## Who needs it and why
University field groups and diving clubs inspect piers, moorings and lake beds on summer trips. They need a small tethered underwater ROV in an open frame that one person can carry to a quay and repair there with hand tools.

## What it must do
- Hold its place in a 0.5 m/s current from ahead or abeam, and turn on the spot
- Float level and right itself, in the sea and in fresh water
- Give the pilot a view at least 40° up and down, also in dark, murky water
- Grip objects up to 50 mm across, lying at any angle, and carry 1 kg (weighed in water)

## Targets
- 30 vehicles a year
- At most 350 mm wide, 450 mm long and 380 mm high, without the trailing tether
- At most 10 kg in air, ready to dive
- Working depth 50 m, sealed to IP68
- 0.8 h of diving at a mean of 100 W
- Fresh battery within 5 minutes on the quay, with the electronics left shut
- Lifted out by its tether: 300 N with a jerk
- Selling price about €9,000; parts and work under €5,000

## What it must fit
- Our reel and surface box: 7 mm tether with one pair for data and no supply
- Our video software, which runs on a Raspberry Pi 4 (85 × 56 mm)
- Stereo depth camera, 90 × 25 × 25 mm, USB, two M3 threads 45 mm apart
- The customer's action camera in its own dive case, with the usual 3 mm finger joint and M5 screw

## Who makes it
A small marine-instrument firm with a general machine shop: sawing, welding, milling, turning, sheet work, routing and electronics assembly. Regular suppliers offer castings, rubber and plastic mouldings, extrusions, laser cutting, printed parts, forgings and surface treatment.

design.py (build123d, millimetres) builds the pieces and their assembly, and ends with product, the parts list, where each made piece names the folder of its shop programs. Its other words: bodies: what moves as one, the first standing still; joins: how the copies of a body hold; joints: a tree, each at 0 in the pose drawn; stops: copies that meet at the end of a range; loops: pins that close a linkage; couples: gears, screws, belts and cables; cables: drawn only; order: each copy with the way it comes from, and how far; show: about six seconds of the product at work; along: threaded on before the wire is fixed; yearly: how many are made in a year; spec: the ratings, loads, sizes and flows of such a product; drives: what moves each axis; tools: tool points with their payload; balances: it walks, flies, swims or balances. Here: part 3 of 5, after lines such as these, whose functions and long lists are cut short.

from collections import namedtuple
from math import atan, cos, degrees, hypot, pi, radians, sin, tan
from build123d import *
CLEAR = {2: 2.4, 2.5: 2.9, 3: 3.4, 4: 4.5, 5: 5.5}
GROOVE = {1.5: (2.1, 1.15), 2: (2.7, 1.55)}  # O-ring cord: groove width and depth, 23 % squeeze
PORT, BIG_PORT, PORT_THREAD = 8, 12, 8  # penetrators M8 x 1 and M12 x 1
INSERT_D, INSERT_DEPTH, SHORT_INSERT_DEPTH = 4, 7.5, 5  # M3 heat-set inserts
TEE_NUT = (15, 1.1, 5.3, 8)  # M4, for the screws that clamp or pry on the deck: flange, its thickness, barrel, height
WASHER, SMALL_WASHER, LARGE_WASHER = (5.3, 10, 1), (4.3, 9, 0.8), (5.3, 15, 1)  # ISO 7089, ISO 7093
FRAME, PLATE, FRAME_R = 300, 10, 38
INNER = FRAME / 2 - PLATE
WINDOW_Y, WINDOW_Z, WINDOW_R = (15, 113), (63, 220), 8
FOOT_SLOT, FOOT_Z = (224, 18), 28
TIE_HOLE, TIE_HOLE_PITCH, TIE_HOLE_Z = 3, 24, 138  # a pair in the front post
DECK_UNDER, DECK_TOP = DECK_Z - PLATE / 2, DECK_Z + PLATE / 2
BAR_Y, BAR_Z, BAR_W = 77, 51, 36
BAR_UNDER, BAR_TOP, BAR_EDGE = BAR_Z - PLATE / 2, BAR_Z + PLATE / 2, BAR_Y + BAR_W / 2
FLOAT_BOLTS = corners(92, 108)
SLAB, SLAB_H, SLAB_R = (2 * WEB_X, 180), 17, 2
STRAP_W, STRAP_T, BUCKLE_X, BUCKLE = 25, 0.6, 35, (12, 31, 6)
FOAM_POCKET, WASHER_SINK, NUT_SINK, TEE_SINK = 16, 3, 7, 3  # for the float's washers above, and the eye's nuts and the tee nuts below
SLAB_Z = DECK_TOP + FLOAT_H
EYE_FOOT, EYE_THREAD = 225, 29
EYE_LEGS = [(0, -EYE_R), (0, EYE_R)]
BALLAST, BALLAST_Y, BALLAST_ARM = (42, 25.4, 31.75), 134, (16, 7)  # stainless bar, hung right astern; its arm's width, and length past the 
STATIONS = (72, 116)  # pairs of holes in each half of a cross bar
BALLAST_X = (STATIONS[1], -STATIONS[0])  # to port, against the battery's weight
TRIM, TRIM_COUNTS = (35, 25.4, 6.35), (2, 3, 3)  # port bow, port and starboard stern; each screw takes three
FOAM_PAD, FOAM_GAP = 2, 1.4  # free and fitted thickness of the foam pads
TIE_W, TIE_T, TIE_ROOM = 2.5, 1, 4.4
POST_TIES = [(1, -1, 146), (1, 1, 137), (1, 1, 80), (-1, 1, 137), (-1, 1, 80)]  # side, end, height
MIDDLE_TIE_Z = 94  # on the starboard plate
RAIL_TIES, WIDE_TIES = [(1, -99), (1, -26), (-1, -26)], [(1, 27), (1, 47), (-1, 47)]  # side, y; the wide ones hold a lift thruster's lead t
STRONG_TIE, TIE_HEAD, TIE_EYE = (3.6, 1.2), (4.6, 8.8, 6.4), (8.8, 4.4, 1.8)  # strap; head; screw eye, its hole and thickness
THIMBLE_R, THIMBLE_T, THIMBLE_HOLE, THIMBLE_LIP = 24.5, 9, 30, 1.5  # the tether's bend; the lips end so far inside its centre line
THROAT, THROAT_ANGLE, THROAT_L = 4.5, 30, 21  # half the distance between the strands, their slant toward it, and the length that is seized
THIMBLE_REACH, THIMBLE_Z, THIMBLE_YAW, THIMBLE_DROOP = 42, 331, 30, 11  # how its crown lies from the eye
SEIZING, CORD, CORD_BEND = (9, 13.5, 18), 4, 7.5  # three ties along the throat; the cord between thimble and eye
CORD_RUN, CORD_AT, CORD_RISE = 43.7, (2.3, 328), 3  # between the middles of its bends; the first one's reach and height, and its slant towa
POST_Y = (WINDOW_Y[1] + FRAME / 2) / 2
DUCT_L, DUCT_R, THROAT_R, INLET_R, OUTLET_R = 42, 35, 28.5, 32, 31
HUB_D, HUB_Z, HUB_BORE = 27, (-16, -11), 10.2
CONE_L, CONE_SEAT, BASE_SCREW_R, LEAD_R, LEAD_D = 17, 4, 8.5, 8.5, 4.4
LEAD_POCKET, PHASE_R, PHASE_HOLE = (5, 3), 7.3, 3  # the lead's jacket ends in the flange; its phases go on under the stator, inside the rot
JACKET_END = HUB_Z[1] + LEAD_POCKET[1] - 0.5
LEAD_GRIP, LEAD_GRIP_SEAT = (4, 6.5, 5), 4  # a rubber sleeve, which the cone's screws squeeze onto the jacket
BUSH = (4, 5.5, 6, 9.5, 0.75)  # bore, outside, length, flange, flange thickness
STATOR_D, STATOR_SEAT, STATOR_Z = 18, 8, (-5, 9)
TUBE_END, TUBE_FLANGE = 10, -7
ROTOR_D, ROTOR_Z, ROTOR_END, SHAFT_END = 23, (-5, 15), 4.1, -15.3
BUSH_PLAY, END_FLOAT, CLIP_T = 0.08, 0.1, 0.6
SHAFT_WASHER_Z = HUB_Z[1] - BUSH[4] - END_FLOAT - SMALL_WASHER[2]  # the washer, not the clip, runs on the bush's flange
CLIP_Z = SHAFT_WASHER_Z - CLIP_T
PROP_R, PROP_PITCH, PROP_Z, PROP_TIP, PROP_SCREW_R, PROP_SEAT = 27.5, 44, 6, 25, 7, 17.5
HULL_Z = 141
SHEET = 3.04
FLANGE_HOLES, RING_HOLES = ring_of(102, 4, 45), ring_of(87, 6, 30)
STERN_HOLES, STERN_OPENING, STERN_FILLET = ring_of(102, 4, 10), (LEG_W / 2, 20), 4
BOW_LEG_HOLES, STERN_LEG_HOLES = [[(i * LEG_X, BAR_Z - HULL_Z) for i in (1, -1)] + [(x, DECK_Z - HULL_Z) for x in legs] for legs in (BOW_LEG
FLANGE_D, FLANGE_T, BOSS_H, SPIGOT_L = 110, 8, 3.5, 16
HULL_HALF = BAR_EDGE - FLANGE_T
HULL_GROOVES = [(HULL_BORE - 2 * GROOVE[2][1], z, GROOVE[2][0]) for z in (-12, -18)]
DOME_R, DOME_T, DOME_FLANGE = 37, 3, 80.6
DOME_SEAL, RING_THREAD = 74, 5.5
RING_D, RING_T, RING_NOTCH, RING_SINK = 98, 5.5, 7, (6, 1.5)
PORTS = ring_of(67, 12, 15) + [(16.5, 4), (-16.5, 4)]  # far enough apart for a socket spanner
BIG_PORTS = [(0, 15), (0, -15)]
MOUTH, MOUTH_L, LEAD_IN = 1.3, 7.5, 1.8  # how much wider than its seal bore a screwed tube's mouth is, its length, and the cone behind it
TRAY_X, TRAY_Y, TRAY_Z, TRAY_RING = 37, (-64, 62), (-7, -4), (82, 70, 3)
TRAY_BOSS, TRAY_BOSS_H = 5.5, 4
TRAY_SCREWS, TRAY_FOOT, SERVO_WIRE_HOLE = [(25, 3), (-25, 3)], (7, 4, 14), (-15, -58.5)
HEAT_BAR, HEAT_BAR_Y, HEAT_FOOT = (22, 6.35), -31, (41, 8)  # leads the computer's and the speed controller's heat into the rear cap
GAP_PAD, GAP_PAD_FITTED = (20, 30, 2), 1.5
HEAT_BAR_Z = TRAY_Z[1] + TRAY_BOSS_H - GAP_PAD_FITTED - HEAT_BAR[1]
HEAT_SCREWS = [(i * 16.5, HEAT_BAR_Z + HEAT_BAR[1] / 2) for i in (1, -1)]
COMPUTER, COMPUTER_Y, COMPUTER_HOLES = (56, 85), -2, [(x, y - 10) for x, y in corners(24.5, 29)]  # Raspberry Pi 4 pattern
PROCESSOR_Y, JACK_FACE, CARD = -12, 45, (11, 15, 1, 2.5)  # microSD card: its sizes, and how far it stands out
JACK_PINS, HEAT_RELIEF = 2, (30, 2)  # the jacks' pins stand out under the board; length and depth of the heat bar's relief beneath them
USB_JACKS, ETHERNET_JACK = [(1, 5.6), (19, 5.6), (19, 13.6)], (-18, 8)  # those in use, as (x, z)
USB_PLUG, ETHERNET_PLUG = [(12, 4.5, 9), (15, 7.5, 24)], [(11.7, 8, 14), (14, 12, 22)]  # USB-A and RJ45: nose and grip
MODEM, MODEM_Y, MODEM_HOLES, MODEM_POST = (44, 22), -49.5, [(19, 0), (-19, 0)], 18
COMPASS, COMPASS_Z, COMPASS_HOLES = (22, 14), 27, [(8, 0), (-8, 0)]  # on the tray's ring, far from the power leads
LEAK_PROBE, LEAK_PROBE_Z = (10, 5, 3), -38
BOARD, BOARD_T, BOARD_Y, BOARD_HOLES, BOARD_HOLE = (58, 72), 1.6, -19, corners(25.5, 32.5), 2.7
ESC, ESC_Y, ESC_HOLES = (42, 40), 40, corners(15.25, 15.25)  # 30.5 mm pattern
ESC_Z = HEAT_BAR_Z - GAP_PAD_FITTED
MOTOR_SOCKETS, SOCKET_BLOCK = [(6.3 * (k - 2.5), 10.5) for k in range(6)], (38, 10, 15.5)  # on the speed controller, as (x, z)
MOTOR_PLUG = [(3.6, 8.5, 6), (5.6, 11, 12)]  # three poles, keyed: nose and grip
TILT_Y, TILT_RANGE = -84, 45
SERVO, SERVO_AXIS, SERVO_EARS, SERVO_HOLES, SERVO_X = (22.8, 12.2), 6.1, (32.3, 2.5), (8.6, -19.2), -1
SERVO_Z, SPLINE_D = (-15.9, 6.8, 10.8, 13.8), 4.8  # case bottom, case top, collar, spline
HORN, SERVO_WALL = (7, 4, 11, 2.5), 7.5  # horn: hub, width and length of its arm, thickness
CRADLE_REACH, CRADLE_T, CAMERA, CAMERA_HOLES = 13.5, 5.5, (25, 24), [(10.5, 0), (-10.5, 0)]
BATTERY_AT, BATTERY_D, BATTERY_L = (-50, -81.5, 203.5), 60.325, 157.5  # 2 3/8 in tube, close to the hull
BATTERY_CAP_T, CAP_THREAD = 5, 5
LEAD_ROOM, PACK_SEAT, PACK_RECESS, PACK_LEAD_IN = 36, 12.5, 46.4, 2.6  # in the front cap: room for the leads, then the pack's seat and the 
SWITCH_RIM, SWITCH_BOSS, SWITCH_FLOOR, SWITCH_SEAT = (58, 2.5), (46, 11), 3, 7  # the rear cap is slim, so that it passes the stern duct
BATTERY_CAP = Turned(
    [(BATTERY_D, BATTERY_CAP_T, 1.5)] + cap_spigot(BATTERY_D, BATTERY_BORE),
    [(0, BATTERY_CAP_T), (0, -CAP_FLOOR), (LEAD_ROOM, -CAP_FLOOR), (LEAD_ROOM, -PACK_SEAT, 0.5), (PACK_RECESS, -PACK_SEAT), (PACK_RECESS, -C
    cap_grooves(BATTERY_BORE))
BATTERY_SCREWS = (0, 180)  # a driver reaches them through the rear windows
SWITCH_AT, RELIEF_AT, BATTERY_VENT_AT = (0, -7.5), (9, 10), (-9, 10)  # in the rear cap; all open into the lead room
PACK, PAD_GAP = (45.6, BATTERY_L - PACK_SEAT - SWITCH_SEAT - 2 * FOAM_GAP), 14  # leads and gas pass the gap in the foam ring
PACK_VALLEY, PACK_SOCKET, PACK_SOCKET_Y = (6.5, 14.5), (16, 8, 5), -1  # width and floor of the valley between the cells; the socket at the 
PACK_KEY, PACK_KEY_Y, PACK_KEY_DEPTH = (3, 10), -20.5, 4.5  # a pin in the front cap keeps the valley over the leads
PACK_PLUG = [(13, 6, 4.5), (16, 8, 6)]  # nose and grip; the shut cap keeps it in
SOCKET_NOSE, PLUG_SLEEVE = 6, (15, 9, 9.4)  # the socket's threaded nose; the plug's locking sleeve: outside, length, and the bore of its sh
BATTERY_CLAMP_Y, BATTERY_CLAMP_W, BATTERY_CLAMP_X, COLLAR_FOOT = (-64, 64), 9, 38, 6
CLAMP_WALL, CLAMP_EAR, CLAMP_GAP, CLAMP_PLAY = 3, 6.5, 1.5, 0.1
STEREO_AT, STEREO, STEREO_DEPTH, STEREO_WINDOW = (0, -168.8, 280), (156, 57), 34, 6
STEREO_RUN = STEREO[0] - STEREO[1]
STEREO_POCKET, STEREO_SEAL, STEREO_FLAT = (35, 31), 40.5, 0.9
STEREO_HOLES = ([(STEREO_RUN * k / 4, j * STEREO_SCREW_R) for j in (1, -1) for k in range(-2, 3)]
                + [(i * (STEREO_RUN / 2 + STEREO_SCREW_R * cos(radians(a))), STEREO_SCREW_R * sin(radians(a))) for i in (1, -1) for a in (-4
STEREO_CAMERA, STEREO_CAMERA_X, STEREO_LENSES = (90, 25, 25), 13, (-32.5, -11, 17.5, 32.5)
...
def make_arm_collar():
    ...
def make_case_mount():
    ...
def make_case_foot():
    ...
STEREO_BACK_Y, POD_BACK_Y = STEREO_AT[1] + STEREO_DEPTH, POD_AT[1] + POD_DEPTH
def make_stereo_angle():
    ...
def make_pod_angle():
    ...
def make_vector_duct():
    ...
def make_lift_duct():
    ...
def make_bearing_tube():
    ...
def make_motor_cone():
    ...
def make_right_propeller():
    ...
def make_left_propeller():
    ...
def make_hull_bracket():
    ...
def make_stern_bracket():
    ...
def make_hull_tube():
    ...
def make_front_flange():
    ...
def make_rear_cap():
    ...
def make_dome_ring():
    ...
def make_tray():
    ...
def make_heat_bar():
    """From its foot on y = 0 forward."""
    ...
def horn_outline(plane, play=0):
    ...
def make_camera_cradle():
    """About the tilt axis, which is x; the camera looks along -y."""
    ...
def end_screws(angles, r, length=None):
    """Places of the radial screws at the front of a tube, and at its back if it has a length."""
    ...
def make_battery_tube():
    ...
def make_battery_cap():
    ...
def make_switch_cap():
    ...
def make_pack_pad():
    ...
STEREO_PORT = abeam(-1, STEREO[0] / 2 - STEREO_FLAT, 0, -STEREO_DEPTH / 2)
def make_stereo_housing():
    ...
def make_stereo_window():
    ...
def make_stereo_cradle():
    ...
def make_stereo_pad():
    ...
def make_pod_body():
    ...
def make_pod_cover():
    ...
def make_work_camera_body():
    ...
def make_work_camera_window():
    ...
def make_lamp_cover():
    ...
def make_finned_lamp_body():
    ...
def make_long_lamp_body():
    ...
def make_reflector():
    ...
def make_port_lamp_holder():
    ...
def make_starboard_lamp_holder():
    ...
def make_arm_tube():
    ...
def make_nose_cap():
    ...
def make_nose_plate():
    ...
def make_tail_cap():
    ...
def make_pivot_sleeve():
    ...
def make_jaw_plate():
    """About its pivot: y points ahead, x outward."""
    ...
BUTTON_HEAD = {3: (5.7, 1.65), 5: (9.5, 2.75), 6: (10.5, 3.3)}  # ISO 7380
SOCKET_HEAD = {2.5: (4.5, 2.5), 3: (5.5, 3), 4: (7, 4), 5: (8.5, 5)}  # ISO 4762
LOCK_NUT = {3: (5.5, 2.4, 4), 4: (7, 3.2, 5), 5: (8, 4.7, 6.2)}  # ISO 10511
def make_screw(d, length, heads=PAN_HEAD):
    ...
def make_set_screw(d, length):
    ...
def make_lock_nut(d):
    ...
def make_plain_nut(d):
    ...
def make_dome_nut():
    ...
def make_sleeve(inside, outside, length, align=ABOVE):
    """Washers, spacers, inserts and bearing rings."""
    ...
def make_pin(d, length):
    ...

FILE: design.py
def make_e_clip(groove, outside, thick):
    with BuildPart() as clip:
        Cylinder(outside / 2, thick, align=ABOVE)
        Cylinder(groove / 2, thick, align=ABOVE, mode=Mode.SUBTRACT)
        Box(outside, 0.85 * groove, thick, align=(Align.MIN, Align.CENTER, Align.MIN), mode=Mode.SUBTRACT)
    return clip.part


def make_circlip():
    with BuildPart() as clip:
        Cylinder(SPINDLE.inner_grooves[0][0] / 2, CIRCLIP_T, align=BELOW)
        bore(THRUST_BEARING[1] - 3.5, CIRCLIP_T)
        Box(THRUST_BEARING[1], 4, CIRCLIP_T, align=(Align.MIN, Align.CENTER, Align.MAX), mode=Mode.SUBTRACT)
    return clip.part


def make_disc_spring():
    """At its free height."""
    inside, outside, thick, high = DISC_SPRING
    with BuildPart() as disc:
        with BuildSketch(Plane.XZ):
            Polygon((outside / 2, 0), (outside / 2, thick), (inside / 2, high), (inside / 2, high - thick), align=None)
        revolve(axis=Axis.Z)
    return disc.part


def make_housing_race():
    """A thrust bearing's still washer, with the ring of caged balls on it"""
    inside, outside, high = THRUST_BEARING
    with BuildPart() as race:
        add(make_sleeve(inside + 0.2, outside, RACE_T))
        add(make_sleeve(inside + 2, outside - 2, high - RACE_T))
    return race.part


def make_tee_nut():
    flange, thick, barrel, high = TEE_NUT
    with BuildPart() as nut:
        Cylinder(flange / 2, thick, align=ABOVE)
        Cylinder(barrel / 2, high - thick, align=BELOW)
        Hole(2)
    return nut.part


def make_o_ring(inside, cord):
    with BuildPart() as ring:
        Torus((inside + cord) / 2, cord / 2)
    return ring.part


def make_racetrack_seal():
    with BuildPart() as seal:
        with BuildLine() as track:
            x, r = STEREO_RUN / 2, STEREO_SEAL / 2
            Line((-x, r), (x, r))
            ThreePointArc((x, r), (x + r, 0), (x, -r))
            Line((x, -r), (-x, -r))
            ThreePointArc((-x, -r), (-x - r, 0), (-x, r))
        with BuildSketch(Plane.YZ.offset(-x)):
            with Locations((r, 0)):
                Circle(1)
        sweep(path=track.line)
    return seal.part


def make_bush():
    with BuildPart() as bush:
        Cylinder(BUSH[3] / 2, BUSH[4], align=ABOVE)
        Cylinder(BUSH[1] / 2, BUSH[2] - BUSH[4], align=BELOW)
        Hole((BUSH[0] + BUSH_PLAY) / 2)
    return bush.part


def make_lip_seal():
    with BuildPart() as seal:
        with BuildSketch(Plane.XZ):
            r, outer, high = NECK_D / 2, LIP_SEAL[0] / 2, LIP_SEAL[1]
            Polygon((r + 0.3, 0), (outer, 0), (outer, high), (outer - 0.9, high), (outer - 0.9, 1), (r + 1, 1), (r + 0.8, high - 0.6), (r - 0.2, high - 1), align=None)
        revolve(axis=Axis.Z)
    return seal.part


def make_gland(thread, flats, lead, top):
    """A penetrator or a blind fitting: hexagon on z = 0, thread below."""
    with BuildPart() as gland:
        with BuildSketch():
            RegularPolygon(flats / 2, 6, major_radius=False)
        extrude(amount=6)
        Cylinder(top[0] / 2, 6 + top[1], align=ABOVE)
        chamfer(gland.edges().group_by(Axis.Z)[-1], 0.6)
        Cylinder(thread / 2, PORT_THREAD, align=BELOW)
        if lead:
            Hole(lead / 2)
            with Locations((0, 0, 6)):
                bore(lead + 0.4, 6 + PORT_THREAD)  # the seal above this grips the cable
    return gland.part


def make_battery_plug():
    """On the socket's face; the locking sleeve draws its collar down."""
    with BuildPart() as plug:
        Cylinder(BIG_PORT / 2 - 0.6, 1.5, align=ABOVE)
        Cone(PLUG_SLEEVE[2] / 2 - 0.1, 4.2, 10, align=ABOVE)
    return plug.part


def make_plug_sleeve():
    outside, length, shoulder = PLUG_SLEEVE
    with BuildPart() as sleeve:
        Cylinder(outside / 2, length, align=ABOVE)
        with PolarLocations(outside / 2 + 0.2, 10):
            Cylinder(0.8, length, align=ABOVE, mode=Mode.SUBTRACT)
        Cylinder(BIG_PORT / 2, length - 2, align=ABOVE, mode=Mode.SUBTRACT)
        Hole(shoulder / 2)
    return sleeve.part


def make_tether_plug():
    with BuildPart() as plug:
        Cylinder(9, 26, align=ABOVE)
        Cone(8, 5, 44, align=ABOVE)
        Cylinder(6.5, 8, align=ABOVE, mode=Mode.SUBTRACT)
    return plug.part


def make_plug(nose, grip):
    """The nose goes into its socket below z = 0."""
    with BuildPart() as plug:
        Box(*grip, align=ABOVE)
        fillet(plug.edges().filter_by(Axis.Z), 1.5)
        Box(*nose, align=BELOW)
    return plug.part


def make_seizing_tie():
    """Drawn tight round both strands and the thimble's tongue, which run along x."""
    width, thick = STRONG_TIE
    with BuildPart() as tie:
        with BuildSketch(Plane.YZ):
            SlotOverall(2 * (THROAT + thick) + TETHER, THIMBLE_T + 2 * thick)
            with Locations((0, THIMBLE_T / 2)):
                Rectangle(TIE_HEAD[2], TIE_HEAD[0], align=(Align.CENTER, Align.MIN))
            SlotOverall(2 * THROAT + TETHER, THIMBLE_T, mode=Mode.SUBTRACT)
        extrude(amount=width / 2, both=True)
    return tie.part

def make_eye_tie(size, d):
    """A tie with a screw eye, on z = 0, drawn tight round a square bundle of leads that run along y."""
    width, thick = STRONG_TIE
    with BuildPart() as tie:
        with BuildSketch(Plane.XZ):
            with Locations((0, thick + size / 2)):
                RectangleRounded(size + 2 * thick, size + 2 * thick, d / 2)
                RectangleRounded(size, size, d / 2 - 0.1, mode=Mode.SUBTRACT)
        extrude(amount=width / 2, both=True)
        with Locations((size / 2 + thick / 2, 0)):
            Box(TIE_HEAD[0] + thick / 2, *TIE_HEAD[1:], align=(Align.MIN, Align.CENTER, Align.MIN))
        with BuildSketch():
            with Locations((eye_reach(size), 0)):
                Circle(TIE_EYE[0] / 2)
                Rectangle(TIE_EYE[0] / 2 + 1, TIE_EYE[0], align=(Align.MAX, Align.CENTER))
                Circle(TIE_EYE[1] / 2, mode=Mode.SUBTRACT)
        extrude(amount=TIE_EYE[2])
    return tie.part


def make_tether_cord():
    """A closed loop in the x-y plane, from the middle of one bend at the origin; its knot is left out"""
    with BuildPart() as cord:
        with BuildSketch():
            with Locations((CORD_RUN / 2, 0)):
                loop = SlotCenterToCenter(CORD_RUN, 2 * CORD_BEND)
        for run in loop.edges():
            with BuildSketch(Plane(run @ 0, z_dir=run % 0)) as section:
                Circle(CORD / 2)
            sweep(section.sketch, path=run)
    return cord.part


def make_band(size, width, thick, holes=(), head=None, buckle=False):
    """A strap or tie drawn tight round a rectangle in the x-z plane."""
    with BuildPart() as band:
        with BuildSketch(Plane.XZ):
            RectangleRounded(size[0] + 2 * thick, size[1] + 2 * thick, thick)
            Rectangle(*size, mode=Mode.SUBTRACT)
            if head:
                with Locations((-size[0] / 2, 0)):
                    Rectangle(*head, align=(Align.MAX, Align.CENTER))
        extrude(amount=width / 2, both=True)
        if buckle:
            with BuildSketch(Plane.XZ):
                with Locations((BUCKLE_X, size[1] / 2 + thick / 2)):
                    RectangleRounded(BUCKLE[0], BUCKLE[2], 2.5, align=(Align.CENTER, Align.MIN))
            extrude(amount=BUCKLE[1] / 2, both=True)
        for x, y in holes:
            with Locations((x, y)):
                Hole(CLEAR[5] / 2)
    return band.part


# Motors and modules

def make_stator():
    with BuildPart() as stator:
        with BuildSketch(Plane.XY.offset(STATOR_Z[0])):
            Circle(STATOR_D / 2)
            with PolarLocations(STATOR_D / 2, 9, 20):
                Rectangle(3, 1, mode=Mode.SUBTRACT)
            Circle(STATOR_SEAT / 2 + 0.02, mode=Mode.SUBTRACT)
        extrude(amount=STATOR_Z[1] - STATOR_Z[0])
    return stator.part


def make_lead_potting():
    """Fills the flange's pocket round the jacket, and carries the phases up into the stator's potting."""
    with BuildPart() as potting:
        with Locations((LEAD_R, 0, HUB_Z[1])):
            Cylinder(LEAD_POCKET[0] / 2, LEAD_POCKET[1], align=ABOVE)
        with Locations((PHASE_R, 0, HUB_Z[1])):
            Cylinder(PHASE_HOLE / 2, STATOR_Z[0] - HUB_Z[1], align=ABOVE)
            Cylinder(WIRE / 2, STATOR_Z[0] - HUB_Z[1], align=ABOVE, mode=Mode.SUBTRACT)
        with Locations((LEAD_R, 0, JACKET_END)):
            bore(LEAD, LEAD_POCKET[1])
    return potting.part


def make_rotor():
    with BuildPart() as rotor:
        with Locations((0, 0, ROTOR_Z[1])):
            Cylinder(ROTOR_D / 2, ROTOR_Z[1] - ROTOR_Z[0], align=BELOW)
        with Locations((0, 0, ROTOR_Z[1] - ROTOR_END)):
            bore(STATOR_D + 0.8, DUCT_L)
            Cylinder(BUSH[0] / 2, ROTOR_Z[1] - ROTOR_END - SHAFT_END, align=BELOW)
        with BuildSketch(Plane.XY.offset(CLIP_Z - 0.03)):
            Circle(BUSH[0])
            Circle(1.6, mode=Mode.SUBTRACT)
        extrude(amount=CLIP_T + 0.05, mode=Mode.SUBTRACT)
        with Locations(*[(i * PROP_SCREW_R, 0, ROTOR_Z[1]) for i in (1, -1)]):
            bore(2, ROTOR_END)
    return rotor.part


def make_gear_motor(gearbox, board):
    with BuildPart() as motor:
        Cylinder(MOTOR_D / 2, gearbox, align=BELOW)
        Cylinder(MOTOR_D / 2 - 0.3, gearbox + MOTOR_CAN, align=BELOW)
        Cylinder(MOTOR_BOSS[0] / 2, MOTOR_BOSS[1], align=ABOVE)
        with Locations((0, 0, -gearbox - MOTOR_CAN)):
            if board:
                Cylinder(MOTOR_D / 2 - 2, board, align=BELOW)
            else:
                with Locations((0, -WIRE_R)):
                    Box(4, 2, 3, align=BELOW)  # terminals
        with Locations(*MOTOR_HOLES):
            bore(3, 5)
        Hole(MOTOR_SHAFT[0] / 2 + 0.05, 4)
    return motor.part


def make_motor_shaft():
    with BuildPart() as shaft:
        with Locations((0, 0, MOTOR_SHAFT[1])):
            Cylinder(MOTOR_SHAFT[0] / 2 - 0.01, MOTOR_SHAFT[1] + 4, align=BELOW)
            with Locations((0, MOTOR_SHAFT[2])):
                Box(MOTOR_SHAFT[0], MOTOR_SHAFT[0], 8, align=BELOW, mode=Mode.SUBTRACT)
    return shaft.part


def make_servo_case():
    mid = SERVO_AXIS - SERVO[0] / 2
    with BuildPart() as case:
        with Locations((mid, 0, SERVO_Z[0])):
            Box(*SERVO, SERVO_Z[1] - SERVO_Z[0], align=ABOVE)
        with BuildSketch():
            with Locations((mid, 0)):
                RectangleRounded(SERVO_EARS[0], SERVO[1], 1)
            with Locations(*[(x, 0) for x in SERVO_HOLES]):
                Circle(CLEAR[2] / 2, mode=Mode.SUBTRACT)
        extrude(amount=SERVO_EARS[1])
        with Locations((0, 0, SERVO_Z[2])):
            Cylinder(5.8, SERVO_Z[2] - SERVO_Z[1], align=BELOW)
            bore(SPLINE_D + 0.1, 2)
    return case.part


def make_servo_output():
    with BuildPart() as output:
        extrude(horn_outline(Plane.XY.offset(SERVO_Z[3])), amount=-HORN[3])
        with Locations((0, 0, SERVO_Z[3])):
            Cylinder(SPLINE_D / 2, SERVO_Z[3] - SERVO_Z[2] + 2, align=BELOW)
            bore(2, 4)
    return output.part


def make_module(size, holes, blocks):
    """A bought circuit board on z = 0, with its taller parts as (x, y, width, length, height)."""
    with BuildPart() as module:
        with BuildSketch():
            RectangleRounded(*size, 2) if size[1] else Circle(size[0] / 2)
            with Locations(*holes):
                Circle(BOARD_HOLE / 2, mode=Mode.SUBTRACT)
        extrude(amount=BOARD_T)
        for x, y, width, length, height in blocks:
            with Locations((x, y, BOARD_T)):
                Box(width, length, height, align=ABOVE)
    return module.part


def make_computer():
    """Raspberry Pi 4: its jacks face aft, and its card stands out ahead."""
    jacks = [(ETHERNET_JACK[0], JACK_FACE - 10.5, 16, 21, 13.5)] + [(x, JACK_FACE - 8.5, 14, 17, 15.5) for x, _ in USB_JACKS[:2]]
    header = (-24.5, -10, 5, 51, 8.5)
    with BuildPart() as computer:
        add(make_module(COMPUTER, COMPUTER_HOLES, jacks + [header, (0, PROCESSOR_Y, 15, 15, 2.4)]))
        for x, y, width, length, _ in jacks + [header]:
            with Locations((x, y - 1.5 * (y > 0))):
                Box(width - 1, length - 3, JACK_PINS, align=BELOW)  # the room that the pins take
        with Locations((0, -COMPUTER[1] / 2 - CARD[3])):
            Box(*CARD[:3], align=(Align.CENTER, Align.MIN, Align.MAX))
        for places, (nose, _) in ((USB_JACKS, USB_PLUG), ([ETHERNET_JACK], ETHERNET_PLUG)):
            with Locations(*[astern(x, JACK_FACE, z) for x, z in places]):
                Box(*nose, align=BELOW, mode=Mode.SUBTRACT)
    return computer.part


def make_speed_controller():
    """Its flat back lies on the gap pad; the six motor sockets face -y."""
    with BuildPart() as controller:
        add(make_module(ESC, ESC_HOLES, [(0, 9, 24, 18, 4), (0, 6, 38, 10, 4), (0, -SOCKET_BLOCK[1] / 2, *SOCKET_BLOCK)]))
        with Locations(*[ahead(x, -SOCKET_BLOCK[1], z) for x, z in MOTOR_SOCKETS]):
            Box(*MOTOR_PLUG[0], align=BELOW, mode=Mode.SUBTRACT)
    return controller.part


def make_pad(size):
    with BuildPart() as pad:
        Box(*size, align=ABOVE)
    return pad.part


def make_board_camera(size, holes):
    with BuildPart() as camera:
        add(make_module(size, holes, [(0, 0, 14, 14, 5)]))
        Cylinder(6.5, 13, align=ABOVE)
        with Locations((0, 0, 13)):
            bore(8, 0.8)
    return camera.part


def make_light_sensor():
    with BuildPart() as sensor:
        Cylinder(POD_POCKETS[0][0] / 2 - 0.1, BOARD_T, align=ABOVE)
        Box(4, 4, BOARD_T + 1.5, align=ABOVE)
    return sensor.part


def make_led_module():
    with BuildPart() as module:
        Cylinder(LAMP_POCKET[0] / 2 - 0.3, LED_T, align=ABOVE)
        with Locations((LAMP_POCKET[0] / 2 - 2, 0)):
            Cylinder(3, LED_T, align=ABOVE, mode=Mode.SUBTRACT)
        Cylinder(LED_D / 2, LED_T + 1, align=ABOVE)
    return module.part


def make_stereo_camera():
    with BuildPart() as camera:
        with BuildSketch():
            RectangleRounded(*STEREO_CAMERA[:2], STEREO_CAMERA[1] / 2 - 1)
        extrude(amount=STEREO_CAMERA[2])
        with BuildSketch(Plane.XY.offset(STEREO_CAMERA[2])):
            RectangleRounded(STEREO_CAMERA[0] - 3, STEREO_CAMERA[1] - 3, STEREO_CAMERA[1] / 2 - 2.5)
        extrude(amount=-1, mode=Mode.SUBTRACT)
        with Locations(*[under(x - STEREO_CAMERA_X, y, 0) for x, y in STEREO_CAMERA_HOLES]):
            bore(3, 4)
    return camera.part


def make_stereo_face():
    with BuildPart() as face:
        with BuildSketch():
            RectangleRounded(STEREO_CAMERA[0] - 3, STEREO_CAMERA[1] - 3, STEREO_CAMERA[1] / 2 - 2.5)
        extrude(amount=-1)
        with Locations(*[(x, 0) for x in STEREO_LENSES]):
            bore(7, 0.5)
    return face.part


def make_battery_pack():
    with BuildPart() as pack:
        Cylinder(PACK[0] / 2, PACK[1], align=BELOW)
        chamfer(pack.edges(), 1.5)
        with Locations((0, -PACK_VALLEY[1])):
            Box(PACK_VALLEY[0], PACK[0], PACK[1], align=(Align.CENTER, Align.MAX, Align.MAX), mode=Mode.SUBTRACT)
        with Locations((0, PACK_SOCKET_Y, -PACK[1] - PACK_SOCKET[2])):
            Box(*PACK_SOCKET, align=ABOVE)
            Box(*PACK_PLUG[0], align=ABOVE, mode=Mode.SUBTRACT)
    return pack.part


def make_control_board():
    with BuildPart() as board:
        with BuildSketch():
            RectangleRounded(*BOARD, 2)
            with Locations(*BOARD_HOLES):
                Circle(BOARD_HOLE / 2, mode=Mode.SUBTRACT)
        extrude(amount=BOARD_T)
    return board.part


def make_dome():
    with BuildPart() as dome:
        Sphere(DOME_R, arc_size1=0, align=ABOVE)
        Cylinder(DOME_FLANGE / 2, DOME_T, align=ABOVE)
        Sphere(DOME_R - DOME_T, mode=Mode.SUBTRACT)
    return dome.part


# Action-camera case: z points ahead, y up

def make_case_shell():
    wide, high, deep = CASE
    with BuildPart() as shell:
        Box(*CASE)
        fillet(shell.edges().filter_by(Axis.Z), 7)
        fillet(shell.edges().group_by(Axis.Z)[-1], 3)
        with BuildSketch(Plane.XY.offset(-deep / 2)):
            RectangleRounded(wide + 3, high + 3, 8.5)  # rim of the back door
        extrude(amount=6)
        with Locations((0, -high / 2, 2 - deep / 2)):
            Box(wide - 10, 9, 4)  # door hinge
        with Locations((*CASE_BUTTON_AT, deep / 2)):
            Cylinder(7.5, 3, align=ABOVE)
        with Locations(*[(CASE_BUTTON_AT[0] + i * CASE_RIB_PITCH / 2, 0, deep / 2) for i in (1, -1)]):
            Box(CASE_RIB[0], high - 8, CASE_RIB[1], align=ABOVE)
        with Locations((0, CASE_BOSS[0] - high / 2 + 0.5, deep / 2)):
            Cylinder(CASE_BOSS[0] / 2, CASE_BOSS[1], align=ABOVE)
        with BuildSketch(Plane.XY.offset(deep / 2)):  # rim round the lens frame
            with Locations(CASE_LENS_AT):
                RectangleRounded(CASE_LENS[0] + 2 * CASE_RIM[0], CASE_LENS[1] + 2 * CASE_RIM[0], 4 + CASE_RIM[0])
                RectangleRounded(*CASE_LENS[:2], 4, mode=Mode.SUBTRACT)
            RectangleRounded(wide - 8, high - 8, 3, mode=Mode.INTERSECT)
        extrude(amount=CASE_RIM[1])
        with Locations(abeam(-1, wide / 2 - 1, CASE_BUTTON_AT[1], 0), astern(CASE_BUTTON_AT[0], high / 2 - 1, 0)):
            Cylinder(6.5, 4, align=ABOVE)
        with BuildSketch(*[Plane.YZ.offset(i * PRONG_PITCH / 2 - PRONG_T / 2) for i in (1, -1)]):
            with Locations((PRONG_Z - CASE_AT[2], 0)):
                Circle(PRONG_R)
                Rectangle(CASE_AT[2] - PRONG_Z - high / 2 + 1, 2 * PRONG_R, align=(Align.MIN, Align.CENTER))
                Circle(CLEAR[5] / 2, mode=Mode.SUBTRACT)
        extrude(amount=PRONG_T)
        with BuildSketch():
            RectangleRounded(wide - 2 * CASE_WALL, high - 2 * CASE_WALL, 4)
        extrude(amount=deep / 2 - CASE_WALL, both=True, mode=Mode.SUBTRACT)
        with Locations((*CASE_LENS_AT, deep / 2)):
            bore(22, CASE_WALL)
    return shell.part


def make_case_lens_frame():
    with BuildPart() as frame:
        with BuildSketch():
            RectangleRounded(*CASE_LENS[:2], 4)
        extrude(amount=CASE_LENS[2])
        with BuildSketch(Plane.XY.offset(CASE_LENS[2])):
            RectangleRounded(CASE_LENS[0] - 7, CASE_LENS[1] - 7, 2)
        extrude(amount=-2, mode=Mode.SUBTRACT)
        Hole(11)
    return frame.part


def make_case_glass():
    with BuildPart() as glass:
        with BuildSketch():
            RectangleRounded(CASE_LENS[0] - 7, CASE_LENS[1] - 7, 2)
        extrude(amount=1.5)
    return glass.part


def make_case_latch():
    with BuildPart() as latch:
        with BuildSketch(Plane.XZ):
            RectangleRounded(40, 18, 5)
        extrude(amount=-5)
        fillet(latch.edges().group_by(Axis.Y)[-1], 2)
    return latch.part


# Where the pieces lie

def on(place, points, z):
    return [place * Pos(x, y, z) for x, y in points]


def face_seal(cord):
    return Pos(0, 0, cord / 2 - GROOVE[cord][1])


def in_grooves(grooves):
    return [Pos(0, 0, z - width / 2) for _, z, width in grooves]


FLIP = Rot(0, 180, 0)
SIDES = (1, -1)  # port, starboard
HULL = Pos(0, 0, HULL_Z)
BOW, STERN = ahead(0, -BAR_EDGE, HULL_Z), astern(0, BAR_EDGE, HULL_Z)
SERVO_AT = HULL * abeam(1, SERVO_X, TILT_Y, 0) * Rot(0, 0, 180)
CAMERA_AT = ahead(0, TILT_Y - CRADLE_REACH - CRADLE_T, HULL_Z)
COMPUTER_AT, MODEM_AT = [HULL * Pos(0, y, TRAY_Z[1] + height) for y, height in ((COMPUTER_Y, TRAY_BOSS_H), (MODEM_Y, MODEM_POST))]
BOARD_AT, ESC_AT = HULL * under(0, BOARD_Y, TRAY_Z[0] - TRAY_BOSS_H), HULL * under(0, ESC_Y, ESC_Z)
COMPASS_AT, LEAK_PROBE_AT = HULL * ahead(0, TRAY_Y[0] - TRAY_BOSS_H, COMPASS_Z), HULL * astern(0, TRAY_Y[0] + TRAY_RING[2], LEAK_PROBE_Z)
BOARD_SEATS = [(COMPUTER_AT, COMPUTER_HOLES), (MODEM_AT, MODEM_HOLES), (BOARD_AT, BOARD_HOLES), (ESC_AT, ESC_HOLES), (COMPASS_AT, COMPASS_HOLES)]
USB_AT = [COMPUTER_AT * astern(x, JACK_FACE, z) for x, z in USB_JACKS]
ETHERNET_AT = COMPUTER_AT * astern(ETHERNET_JACK[0], JACK_FACE, ETHERNET_JACK[1])
MOTOR_PLUGS = [ESC_AT * ahead(x, -SOCKET_BLOCK[1], z) for x, z in MOTOR_SOCKETS]
VENT_PORT, SENSOR_PORT = PORTS[2:4]
TETHER_PORT, POWER_PORT = BIG_PORTS
CABLE_PORTS = [p for p in PORTS if p not in (SENSOR_PORT, VENT_PORT)]
BATTERY = ahead(*BATTERY_AT)
BATTERY_ENDS = [BATTERY, BATTERY * Pos(0, 0, -BATTERY_L) * FLIP]
PACK_PLUG_AT = BATTERY_ENDS[1] * Pos(0, PACK_SOCKET_Y, PACK_SOCKET[2] - SWITCH_SEAT - FOAM_GAP)
STEREO_HEAD, POD, WORK_CAMERA, CASE_PLACE = ahead(*STEREO_AT), ahead(*POD_AT), ahead(*WORK_CAMERA_AT), ahead(*CASE_AT)
STEREO_CAMERA_AT = STEREO_HEAD * Pos(STEREO_CAMERA_X, 0, STEREO_SEAT + STEREO_BACK)
LAMPS = [ahead(*LAMP_AT), turned_about("y", LAMP_AT[2]) * ahead(*LAMP_AT)]
LAMP_BACKS = [lamp * Pos(0, 0, -length) for lamp, length in zip(LAMPS, (SHORT_LAMP_L, LONG_LAMP_L))]
ARM = ahead(*ARM_AT)
ARM_TAIL = ARM * Pos(0, 0, -ARM_L) * FLIP
GRIP_MOTOR, WRIST_MOTOR = ARM * Pos(0, 0, GRIP_MOTOR_Z), ARM * Pos(0, 0, WRIST_MOTOR_Z)
GLANDS = (on(STERN, CABLE_PORTS, BOSS_H) + [back * under(LAMP_PORT_X, 0, 0) for back in LAMP_BACKS]
          + [STEREO_HEAD * STEREO_PORT, POD * under(0, 0, -POD_DEPTH), WORK_CAMERA * under(0, 0, -WORK_CAMERA_L), ARM_TAIL * Pos(0, 0, TAIL_T)])
JAW_PLATES = ([ARM * ahead(PIVOT_X, y, PIVOT_Z) for y in (JAW_GAPS[0] / 2 + SHEET, -JAW_GAPS[0] / 2)]
              + [ARM * astern(-PIVOT_X, y, PIVOT_Z) for y in (JAW_GAPS[1] / 2, -JAW_GAPS[1] / 2 - SHEET)])
JAW_TIE_AT = [[ARM * astern(i * (PIVOT_X + x), 0, PIVOT_Z + y) for x, y in JAW_TIES] for i in SIDES]
PIVOTS = [ARM * astern(i * PIVOT_X, 0, PIVOT_Z) for i in SIDES]
FRAME_BOLTS = [abeam(i, FRAME / 2, y, z) for i in SIDES for y, z, d in side_plate_holes()[:4]]
LAMP_BOLTS = [abeam(i, FRAME / 2, *LAMP_BOLT) for i in SIDES]
BARS = [Pos(0, -BAR_Y, BAR_UNDER), Pos(0, BAR_Y, BAR_UNDER) * Rot(0, 0, 180)]
ARM_CLAMP_HOLES = [(i * ARM_CLAMP_X, j * ARM_CLAMP_Y) for j in (-1, 1) for i in SIDES]
CASE_HINGE = abeam(1, CASE_AT[0], CASE_AT[1], PRONG_Z)
CROSS_STRAP = (SLAB[0], SLAB_Z + SLAB_H + STRAP_T - DECK_UNDER)
POST_TIE, RAIL_TIE = (PLATE + TIE_ROOM, FRAME / 2 - WINDOW_Y[1]), (PLATE + TIE_ROOM, WINDOW_Z[0] - FOOT_Z - FOOT_SLOT[1] / 2)
TIE_X = FRAME / 2 - POST_TIE[0] / 2
MIDDLE_TIE = (PLATE + TIE_ROOM, 2 * WINDOW_Y[0])
WIDE_TIE, HOLE_TIE = (RAIL_TIE[0] + RUN_X - SECOND_RUN_X, RAIL_TIE[1]), (PLATE + TIE_ROOM, TIE_HOLE_PITCH - TIE_T)
THIMBLE = Pos(0, 0, THIMBLE_Z) * Rot(0, 0, -THIMBLE_YAW) * Pos(-THIMBLE_REACH, 0) * Rot(0, -THIMBLE_DROOP, 0) * Pos(-THIMBLE_R, 0)
BALLAST_BOLTS = [(x, BAR_Y + j * BAR_HOLE_PITCH / 2) for x in BALLAST_X for j in SIDES]
TRIM_STACKS = [under(x, y + BAR_HOLE_PITCH / 2, BAR_UNDER) for x, y in ((STATIONS[1], -BAR_Y), (STATIONS[0], BAR_Y), (-STATIONS[1], BAR_Y))]
HALL_AT = [ARM * radial(a, WIRE_WAY[2] - HALL[1], LUG_Z - HALL[2] / 2) for a in HALL_ANGLES]
TETHER_PLUG = abeam(-1, 70, 215, 9)
THRUST_AT = [ARM * under(0, 0, BEARING_Z), ARM * Pos(0, 0, BEARING_BACK)]

if __name__ == "__main__":
    side_plate, cross_bar, trim_weight, jaw_plate = make_side_plate(), make_cross_bar(), make_trim_weight(), make_jaw_plate()
    vector_duct, lift_duct, bearing_tube, motor_cone = make_vector_duct(), make_lift_duct(), make_bearing_tube(), make_motor_cone()
    right_propeller, left_propeller, stator, rotor, bush = make_right_propeller(), make_left_propeller(), make_stator(), make_rotor(), make_bush()
    battery_collar, arm_collar, pivot_sleeve = make_battery_collar(), make_arm_collar(), make_pivot_sleeve()
    ballast, ballast_arm, stereo_angle, pack_pad, stereo_pad = make_ballast(), make_ballast_arm(), make_stereo_angle(), make_pack_pad(), make_stereo_pad()
    lamp_cover, reflector, led_module, motor_shaft = make_lamp_cover(), make_reflector(), make_led_module(), make_motor_shaft()
    gland, plain_nut, tee_nut = make_gland(PORT, 11, LEAD, (8.5, 4)), make_plain_nut(5), make_tee_nut()
    usb_plug, motor_plug, gap_pad, buffer = make_plug(*USB_PLUG), make_plug(*MOTOR_PLUG), make_pad(GAP_PAD), make_sleeve(*BUFFER)
    housing_race, shaft_race = make_housing_race(), make_sleeve(THRUST_BEARING[0], THRUST_BEARING[1] - 0.2, RACE_T, BELOW)
    washer, small_washer, large_washer = [make_sleeve(*size) for size in (WASHER, SMALL_WASHER, LARGE_WASHER)]
    insert, short_insert = [make_sleeve(3, INSERT_D, length, BELOW) for length in (5, 4)]
    short_spacer, long_spacer = [make_sleeve(3.2, 6, gap, (Align.CENTER,) * 3) for gap in JAW_GAPS]
    post_tie, rail_tie, wide_tie, middle_tie, hole_tie = [make_band(size, TIE_W, TIE_T, head=(4, 4)) for size in (POST_TIE, RAIL_TIE, WIDE_TIE, MIDDLE_TIE, HOLE_TIE)]
    seizing_tie, lead_tie, single_tie = make_seizing_tie(), make_eye_tie(BUNDLE, LEAD), make_eye_tie(LEAD, LEAD)
    lead_potting, lead_grip, friction_washer, hall_sensor = make_lead_potting(), make_sleeve(*LEAD_GRIP), make_sleeve(*FRICTION_WASHER), make_pad((HALL[2], *HALL[:2]))
    vent_plug = make_gland(PORT, 11, 0, (10, 7))
    shaft_clip, hull_seal, battery_seal, arm_seal = make_e_clip(3.2, 7, CLIP_T), make_o_ring(80, 2), make_o_ring(51, 2), make_o_ring(29, 2)
    lamp_seal, rod_seal = make_o_ring(29, 1.5), make_o_ring(7.5, 1.5)
    nut = {d: make_lock_nut(d) for d in LOCK_NUT}
    pan = {size: make_screw(*size) for size in [(2, 5), (2, 6), (2.2, 6.5), (2.2, 9.5), (2.5, 6), (2.5, 10), (2.5, 16), (3, 6), (3, 10), (3, 12), (3, 16), (3, 25),
                                               (4, 8), (4, 10), (4, 12), (4, 16), (4, 20), (4, 35), (4, 40), (5, 20), (5, 25)]}
    socket = {size: make_screw(*size, SOCKET_HEAD) for size in [(2.5, 10), (3, 8), (3, 10), (3, 14), (4, 16), (4, 45), (4, 50), (5, 65)]}
    button = {size: make_screw(*size, BUTTON_HEAD) for size in [(3, 5), (3, 8), (5, 30), CLUTCH_SCREW]}
    grub = {size: make_set_screw(*size) for size in [(3, 3), (3, 4), (3, 8), (4, 6)]}
    assembly = Compound(children=[
        *[abeam(1, x, 0, 0) * side_plate for x in (INNER, -FRAME / 2)],  # Side plate
        Pos(0, 0, DECK_UNDER) * make_deck(),  # Deck-1
        *[Pos(x, y, DECK_TOP) * tee_nut for x, y in TEE_NUTS],  # Tee nut
        *[place * cross_bar for place in BARS],  # Cross bar
        *[place * washer for place in FRAME_BOLTS],  # Frame washer
        *[place * Pos(0, 0, WASHER[2]) * button[5, 30] for place in FRAME_BOLTS],  # Frame bolt
        Pos(0, 0, DECK_TOP) * make_float(),  # Float-1
        *[Pos(x, y, SLAB_Z - WASHER_SINK) * large_washer for x, y in FLOAT_BOLTS],  # Float washer
        *[Pos(x, y, SLAB_Z - WASHER_SINK + LARGE_WASHER[2]) * socket[5, 65] for x, y in FLOAT_BOLTS],  # Float bolt
        Pos(0, 0, SLAB_Z) * make_top_slab(),  # Top slab-1
        Pos(0, 0, SLAB_Z + (SLAB_H + STRAP_T) / 2) * Rot(0, 0, 90) * make_band((SLAB[1], SLAB_H - STRAP_T), STRAP_W, STRAP_T, [(y, x) for x, y in EYE_LEGS]),  # Long strap-1
        Pos(0, 0, DECK_UNDER + CROSS_STRAP[1] / 2) * make_band(CROSS_STRAP, STRAP_W + 3, STRAP_T, EYE_LEGS, buckle=True),  # Cross strap-1
        Pos(0, 0, EYE_FOOT) * make_tether_eye(),  # Tether eye-1
        *[place * large_washer for x, y in EYE_LEGS for place in (Pos(x, y, DECK_TOP), under(x, y, DECK_UNDER - STRAP_T))],  # Eye washer
        *[Pos(x, y, DECK_TOP + LARGE_WASHER[2]) * plain_nut for x, y in EYE_LEGS],  # Eye stop nut
        *[under(x, y, DECK_UNDER - STRAP_T - LARGE_WASHER[2]) * nut[5] for x, y in EYE_LEGS],  # Eye nut
        *[Pos(x, BAR_Y, BAR_TOP) * ballast_arm for x in BALLAST_X],  # Ballast arm
        *[Pos(x, y, BAR_TOP + SHEET) * pan[4, 20] for x, y in BALLAST_BOLTS],  # Ballast bolt
        *[under(x, y, BAR_UNDER) * small_washer for x, y in BALLAST_BOLTS],  # Ballast washer
        *[under(x, y, BAR_UNDER - SMALL_WASHER[2]) * nut[4] for x, y in BALLAST_BOLTS],  # Ballast nut
        *[Pos(x, BALLAST_Y, BAR_TOP) * ballast for x in BALLAST_X],  # Ballast
        *[place * pan[4, 10] for x in BALLAST_X for place in on(Pos(x, BALLAST_Y, BAR_TOP), BALLAST_HOLES, SHEET)],  # Ballast screw
        *[stack * Pos(0, 0, k * TRIM[2]) * trim_weight for stack, count in zip(TRIM_STACKS, TRIM_COUNTS) for k in range(count)],  # Trim weight
        *[stack * under(0, 0, -PLATE) * small_washer for stack in TRIM_STACKS],  # Trim washer
        *[stack * under(0, 0, -PLATE - SMALL_WASHER[2]) * pan[4, 40] for stack in TRIM_STACKS],  # Trim screw
        *[stack * Pos(0, 0, count * TRIM[2]) * nut[4] for stack, count in zip(TRIM_STACKS, TRIM_COUNTS)],  # Trim nut
        *[Pos(i * TIE_X, j * POST_Y, z) * Rot(90, 0, 0) * Rot(0, 0, 90 - 90 * i) * post_tie for i, j, z in POST_TIES],  # Post tie
        *[Pos(i * TIE_X, y, WINDOW_Z[0] - RAIL_TIE[1] / 2) * Rot(0, 0, 90 - 90 * i) * rail_tie for i, y in RAIL_TIES],  # Rail tie
        *[Pos(i * (FRAME - WIDE_TIE[0]) / 2, y, WINDOW_Z[0] - WIDE_TIE[1] / 2) * Rot(0, 0, 90 - 90 * i) * wide_tie for i, y in WIDE_TIES],  # Wide rail tie
        Pos(-TIE_X, 0, MIDDLE_TIE_Z) * Rot(90, 0, 0) * Rot(0, 0, 180) * middle_tie,  # Middle tie-1

        Pos(-TIE_X, -POST_Y, TIE_HOLE_Z) * Rot(90, 0, 0) * Rot(0, 0, 180) * hole_tie,  # Lamp lead tie-1
        *[seat * lead_tie for seat in LEAD_TIES],  # Lead tie
        *[seat * single_tie for seat in SINGLE_LEAD_TIES],  # Single lead tie
        TETHER_STAY_AT * make_eye_tie(TETHER, TETHER),  # Tether stay-1
        *[place * Pos(0, 0, TIE_EYE[2]) * pan[4, 10] for place in TIE_SCREWS],  # Tie screw
        THIMBLE * make_tether_thimble(),  # Tether thimble-1
        *[THIMBLE * Pos(THROAT_X - along, 0) * seizing_tie for along in SEIZING],  # Tether tie
        Rot(0, 0, 180 - THIMBLE_YAW) * Pos(CORD_AT[0], 0, CORD_AT[1]) * Rot(90, 0, CORD_RISE) * make_tether_cord(),  # Tether cord-1
        TETHER_PLUG * make_tether_plug(),  # Tether plug-1

        *[place * vector_duct for place in VECTORS],  # Vector duct
        *[place * lift_duct for place in LIFTS],  # Lift duct
        *[place * insert for pad in PADS for place in on(pad, PAD_HOLES, 0)],  # Duct insert
        *[place * pan[3, 16] for pad in PADS for place in on(pad, PAD_HOLES, PLATE)],  # Duct screw
        *[place * bearing_tube for place in THRUSTERS],  # Bearing tube
        *[place * end * bush for place in THRUSTERS for end in (Pos(0, 0, TUBE_END), under(0, 0, HUB_Z[1]))],  # Shaft bush
        *[place * stator for place in THRUSTERS],  # Stator
        *[place * lead_potting for place in THRUSTERS],  # Lead potting
        *[place * Pos(LEAD_R, 0, HUB_Z[0] - 0.5 - (LEAD_GRIP_SEAT + LEAD_GRIP[2]) / 2) * lead_grip for place in THRUSTERS],  # Lead grip
        *[place * rotor for place in THRUSTERS],  # Rotor
        *[place * Pos(0, 0, SHAFT_WASHER_Z) * small_washer for place in THRUSTERS],  # Shaft washer
        *[place * Pos(0, 0, CLIP_Z) * shaft_clip for place in THRUSTERS],  # Shaft clip
        *[place * Pos(0, 0, HUB_Z[0] - 0.5) * motor_cone for place in THRUSTERS],  # Motor cone
        *[place * under(0, j * BASE_SCREW_R, HUB_Z[0] - CONE_SEAT - 3.5) * pan[2.5, 16] for place in THRUSTERS for j in SIDES],  # Cone screw
        *[THRUSTERS[k] * right_propeller for k in (0, 3, 4)],  # Right propeller
        *[THRUSTERS[k] * left_propeller for k in (1, 2, 5)],  # Left propeller
        *[place * Pos(i * PROP_SCREW_R, 0, PROP_SEAT) * pan[2, 6] for place in THRUSTERS for i in SIDES],  # Propeller screw

        BOW * make_hull_bracket(),  # Hull bracket-1
        STERN * make_stern_bracket(),  # Stern bracket-1
        *[place * pan[4, 16] for place in on(BOW, BOW_LEG_HOLES, SHEET) + on(STERN, STERN_LEG_HOLES, SHEET)],  # Leg screw
        *[place * socket[3, 10] for place in on(BOW, FLANGE_HOLES, SHEET) + on(STERN, STERN_HOLES, SHEET)],  # Flange screw
        ahead(0, -HULL_HALF, HULL_Z) * make_hull_tube(),  # Hull tube-1
        BOW * make_front_flange(),  # Front flange-1
        STERN * make_rear_cap(),  # Rear cap-1
        *[end * place * hull_seal for end in (BOW, STERN) for place in in_grooves(HULL_GROOVES)],  # Hull seal
        BOW * Pos(0, 0, BOSS_H) * face_seal(2) * make_o_ring(DOME_SEAL - 2, 2),  # Dome seal-1
        BOW * Pos(0, 0, BOSS_H) * make_dome(),  # Dome-1
        BOW * Pos(0, 0, BOSS_H) * make_dome_ring(),  # Dome ring-1
        *[place * button[3, 8] for place in on(BOW, RING_HOLES, BOSS_H + RING_T - RING_SINK[1])],  # Ring screw
        *[place * gland for place in GLANDS],  # Penetrator
        STERN * Pos(*TETHER_PORT, BOSS_H) * make_gland(BIG_PORT, 15, TETHER, (12, 5)),  # Tether penetrator-1
        STERN * Pos(*POWER_PORT, BOSS_H) * make_gland(BIG_PORT, 15, 2 * LEAD + 0.2, (12, 5)),  # Power penetrator-1
        STERN * Pos(*SENSOR_PORT, BOSS_H) * make_gland(PORT, 11, 0, (9, 3)),  # Depth sensor-1
        *[place * vent_plug for place in (STERN * Pos(*VENT_PORT, BOSS_H), BATTERY_ENDS[1] * Pos(*BATTERY_VENT_AT, SWITCH_BOSS[1]))],  # Vent plug
        HULL * make_tray(),  # Tray-1
        *[HULL * ahead(x, HULL_HALF - TRAY_FOOT[1], z) * pan[3, 10] for x, z in TRAY_SCREWS],  # Tray screw
        HULL * Pos(0, HULL_HALF, HEAT_BAR_Z) * make_heat_bar(),  # Heat bar-1
        *[HULL * ahead(x, HULL_HALF - HEAT_FOOT[1], z) * socket[3, 14] for x, z in HEAT_SCREWS],  # Heat bar screw
        *[HULL * place * gap_pad for place in (Pos(0, COMPUTER_Y + PROCESSOR_Y, HEAT_BAR_Z + HEAT_BAR[1]), under(0, ESC_Y, HEAT_BAR_Z))],  # Gap pad
        COMPUTER_AT * make_computer(),  # Computer-1
        MODEM_AT * make_module(MODEM, MODEM_HOLES, [(0, 0, 30, 16, 4)]),  # Tether modem-1
        BOARD_AT * make_control_board(),  # Control board-1
        ESC_AT * make_speed_controller(),  # Speed controller-1
        COMPASS_AT * make_module(COMPASS, COMPASS_HOLES, [(0, 0, 5, 4, 1)]),  # Attitude sensor-1
        *[place * pan[2.2, 6.5] for at, holes in BOARD_SEATS for place in on(at, holes, BOARD_T)],  # Board screw
        LEAK_PROBE_AT * make_pad(LEAK_PROBE),  # Leak probe-1
        *[place * usb_plug for place in USB_AT],  # USB plug
        ETHERNET_AT * make_plug(*ETHERNET_PLUG),  # Ethernet plug-1
        *[place * motor_plug for place in MOTOR_PLUGS],  # Thruster plug
        SERVO_AT * make_servo_case(),  # Tilt servo-1
        SERVO_AT * make_servo_output(),  # Servo output-1
        *[SERVO_AT * Pos(x, 0, SERVO_EARS[1]) * pan[2.2, 9.5] for x in SERVO_HOLES],  # Servo screw
        HULL * Pos(0, TILT_Y, 0) * make_camera_cradle(),  # Camera cradle-1
        SERVO_AT * Pos(0, 0, SERVO_Z[2] + 5) * pan[2, 5],  # Cradle screw-1
        CAMERA_AT * make_board_camera(CAMERA, CAMERA_HOLES),  # Pilot camera-1
        *[place * pan[2.2, 6.5] for place in on(CAMERA_AT, CAMERA_HOLES, BOARD_T)],  # Camera screw

        BATTERY * make_battery_tube(),  # Battery tube-1
        BATTERY * make_battery_cap(),  # Battery cap-1
        BATTERY_ENDS[1] * make_switch_cap(),  # Switch cap-1
        *[end * place * battery_seal for end in BATTERY_ENDS for place in in_grooves(BATTERY_CAP.grooves)],  # Battery seal
        *[BATTERY * place * pan[3, 6] for place in end_screws(BATTERY_SCREWS, BATTERY_D / 2, BATTERY_L)],  # Battery cap screw
        *[end * under(0, 0, -seat) * Rot(0, 0, 180) * pack_pad for end, seat in zip(BATTERY_ENDS, (PACK_SEAT, SWITCH_SEAT))],  # Pack pad
        BATTERY * under(0, PACK_KEY_Y, PACK_KEY_DEPTH - PACK_SEAT) * make_pin(*PACK_KEY),  # Pack key-1
        BATTERY * Pos(0, 0, -PACK_SEAT - FOAM_GAP) * make_battery_pack(),  # Battery pack-1
        PACK_PLUG_AT * make_plug(*PACK_PLUG),  # Pack plug-1
        BATTERY * Pos(0, 0, BATTERY_CAP_T) * make_gland(BIG_PORT, 17, 0, (BIG_PORT, SOCKET_NOSE)),  # Battery socket-1
        BATTERY * Pos(0, 0, BATTERY_CAP_T + 6 + SOCKET_NOSE) * make_battery_plug(),  # Battery plug-1
        BATTERY * Pos(0, 0, BATTERY_CAP_T + 6.5) * make_plug_sleeve(),  # Plug sleeve-1
        BATTERY_ENDS[1] * Pos(*SWITCH_AT, SWITCH_BOSS[1]) * make_gland(BIG_PORT, 17, 0, (15, 12)),  # Master switch-1
        BATTERY_ENDS[1] * Pos(*RELIEF_AT, SWITCH_BOSS[1]) * make_gland(PORT, 11, 0, (10, 4)),  # Relief valve-1
        *[Pos(BATTERY_AT[0], y, BATTERY_AT[2]) * Rot(0, 0, 180) * battery_collar for y in BATTERY_CLAMP_Y],  # Battery collar
        *[under(x, y, DECK_UNDER - COLLAR_FOOT) * small_washer for x, y in BATTERY_FOOT_HOLES],  # Battery foot washer
        *[under(x, y, DECK_UNDER - COLLAR_FOOT - SMALL_WASHER[2]) * socket[4, 16] for x, y in BATTERY_FOOT_HOLES],  # Battery foot screw
        *[under(x, y, BATTERY_AT[2] - CLAMP_EAR) * socket[4, 50] for x, y in BATTERY_CLAMP_HOLES],  # Battery clamp screw

        STEREO_HEAD * make_stereo_housing(),  # Stereo housing-1
        STEREO_HEAD * Pos(0, 0, STEREO_SEAT) * make_stereo_cradle(),  # Stereo cradle-1
        *[STEREO_HEAD * under(i * STEREO_RUN / 2, 0, STEREO_SEAT) * stereo_pad for i in SIDES],  # Stereo pad
        STEREO_CAMERA_AT * make_stereo_camera(),  # Stereo camera-1
        STEREO_CAMERA_AT * Pos(0, 0, STEREO_CAMERA[2]) * make_stereo_face(),  # Stereo camera face-1
        *[STEREO_HEAD * under(x, y, STEREO_SEAT + 2) * button[3, 5] for x, y in STEREO_CAMERA_HOLES],  # Stereo camera screw
        STEREO_HEAD * face_seal(2) * make_racetrack_seal(),  # Stereo seal-1
        STEREO_HEAD * make_stereo_window(),  # Stereo window-1
        *[place * pan[3, 12] for place in on(STEREO_HEAD, STEREO_HOLES, STEREO_WINDOW)],  # Stereo window screw
        *[Pos(x, STEREO_BACK_Y, DECK_UNDER - ANGLE_T) * stereo_angle for x, _ in FOOT_HOLES],  # Stereo angle
        *[STEREO_HEAD * under(x, y, -STEREO_DEPTH - ANGLE_T) * pan[4, 8] for x, y in FOOT_HOLES],  # Stereo back screw
        *[under(x, y, DECK_UNDER - ANGLE_T) * pan[4, 12] for x, y in STEREO_FEET + DECK_THREADS[-1:]],  # Angle screw

        POD * make_pod_body(),  # Pod body-1
        POD * Pos(0, 0, -POD_POCKETS[0][1]) * make_light_sensor(),  # Light sensor-1
        POD * face_seal(1.5) * make_o_ring(POD_SEAL - 1.5, 1.5),  # Pod seal-1
        POD * make_pod_cover(),  # Pod cover-1
        *[POD * Pos(i * POD_SCREW_X, 0, COVER_T) * pan[3, 10] for i in SIDES],  # Pod screw
        Pos(POD_ANGLE_X, POD_BACK_Y, DECK_UNDER) * FLIP * make_pod_angle(),  # Pod angle-1
        POD * under(POD_SCREW_X, 0, -POD_DEPTH - ANGLE_T) * socket[3, 8],  # Pod back screw-1

        WORK_CAMERA * make_work_camera_body(),  # Work camera body-1
        WORK_CAMERA * Pos(0, 0, -WORK_STEP) * make_board_camera((34, 0), WORK_BOARD_HOLES),  # Work camera-1
        *[place * pan[2.5, 6] for place in on(WORK_CAMERA, WORK_BOARD_HOLES, BOARD_T - WORK_STEP)],  # Work camera screw
        WORK_CAMERA * face_seal(1.5) * make_o_ring(WORK_SEAL - 1.5, 1.5),  # Work camera seal-1
        WORK_CAMERA * make_work_camera_window(),  # Work camera window-1
        *[place * pan[2.5, 10] for place in on(WORK_CAMERA, WORK_HOLES, COVER_T)],  # Work window screw
        *[WORK_CAMERA * radial(270, WORK_FLAT + PLATE, z) * small_washer for z in WORK_MOUNT_Z],  # Work camera washer
        *[WORK_CAMERA * radial(270, WORK_FLAT + PLATE + SMALL_WASHER[2], z) * pan[4, 16] for z in WORK_MOUNT_Z],  # Work camera bolt

        LAMPS[0] * make_finned_lamp_body(),  # Finned lamp body-1
        LAMPS[1] * make_long_lamp_body(),  # Long lamp body-1
        *[lamp * Pos(0, 0, -LAMP_POCKET[1]) * led_module for lamp in LAMPS],  # LED module
        *[lamp * Pos(0, 0, LED_T - LAMP_POCKET[1]) * reflector for lamp in LAMPS],  # Reflector
        *[lamp * face_seal(1.5) * lamp_seal for lamp in LAMPS],  # Lamp seal
        *[lamp * lamp_cover for lamp in LAMPS],  # Lamp cover
        *[place * socket[2.5, 10] for lamp in LAMPS for place in on(lamp, LAMP_HOLES, COVER_T)],  # Lamp cover screw
        LAMPS[0] * make_port_lamp_holder(),  # Port lamp holder-1
        LAMPS[1] * make_starboard_lamp_holder(),  # Starboard lamp holder-1
        *[back * under(x, y, -HOLDER_T) * pan[3, 10] for back in LAMP_BACKS for x, y in LAMP_BACK_HOLES],  # Lamp back screw
        *[place * washer for place in LAMP_BOLTS],  # Lamp washer
        *[place * Pos(0, 0, WASHER[2]) * pan[5, 25] for place in LAMP_BOLTS],  # Lamp bolt
        *[place * under(0, 0, -PLATE - HOLDER_PAD[0]) * nut[5] for place in LAMP_BOLTS],  # Lamp nut

        Pos(*CASE_AT[:2], 0) * make_case_mount(),  # Case mount-1
        *[under(x, y, DECK_UNDER - MOUNT_T) * pan[4, 16] for x, y in CASE_SCREWS],  # Case mount screw
        Pos(*CASE_AT[:2], MOUNT_PAD_Z) * make_case_foot(),  # Case foot-1
        *[place * pan[2.2, 9.5] for place in on(Pos(*CASE_AT[:2], MOUNT_PAD_Z), CASE_FOOT_HOLES, CASE_FOOT[1])],  # Case foot screw
        CASE_PLACE * make_case_shell(),  # Case shell-1
        CASE_PLACE * Pos(*CASE_LENS_AT, CASE[2] / 2) * make_case_lens_frame(),  # Case lens frame-1
        CASE_PLACE * Pos(*CASE_LENS_AT, CASE[2] / 2 + CASE_LENS[2] - 2) * make_case_glass(),  # Case glass-1
        CASE_PLACE * Pos(*CASE_BUTTON_AT, CASE[2] / 2 + 3) * make_pin(11, 2.5),  # Case button-1
        CASE_PLACE * Pos(CASE_LENS_AT[0], CASE[1] / 2, 1.5) * make_case_latch(),  # Case latch-1
        CASE_HINGE * under(0, 0, -PRONG_PITCH - MOUNT_PRONG / 2) * pan[5, 20],  # Case screw-1
        CASE_HINGE * Pos(0, 0, PRONG_PITCH + MOUNT_PRONG / 2) * make_dome_nut(),  # Case nut-1

        ARM * make_arm_tube(),  # Arm tube-1
        ARM * make_nose_cap(),  # Nose cap-1
        ARM_TAIL * make_tail_cap(),  # Tail cap-1
        *[end * place * arm_seal for end in (ARM, ARM_TAIL) for place in in_grooves(ARM_GROOVES)],  # Arm seal
        *[ARM * place * short_insert for place in end_screws(ARM_SCREWS, (ARM_BORE + MOUTH) / 2 - 0.2)],  # Nose insert
        *[ARM * place * pan[3, 6] for place in end_screws(ARM_SCREWS, ARM_D / 2, ARM_L)],  # Arm cap screw
        ARM * Pos(0, 0, NOSE_T - LIP_SEAL[1]) * make_lip_seal(),  # Wrist seal-1
        ARM * Pos(0, 0, NOSE_T) * make_nose_plate(),  # Nose plate-1
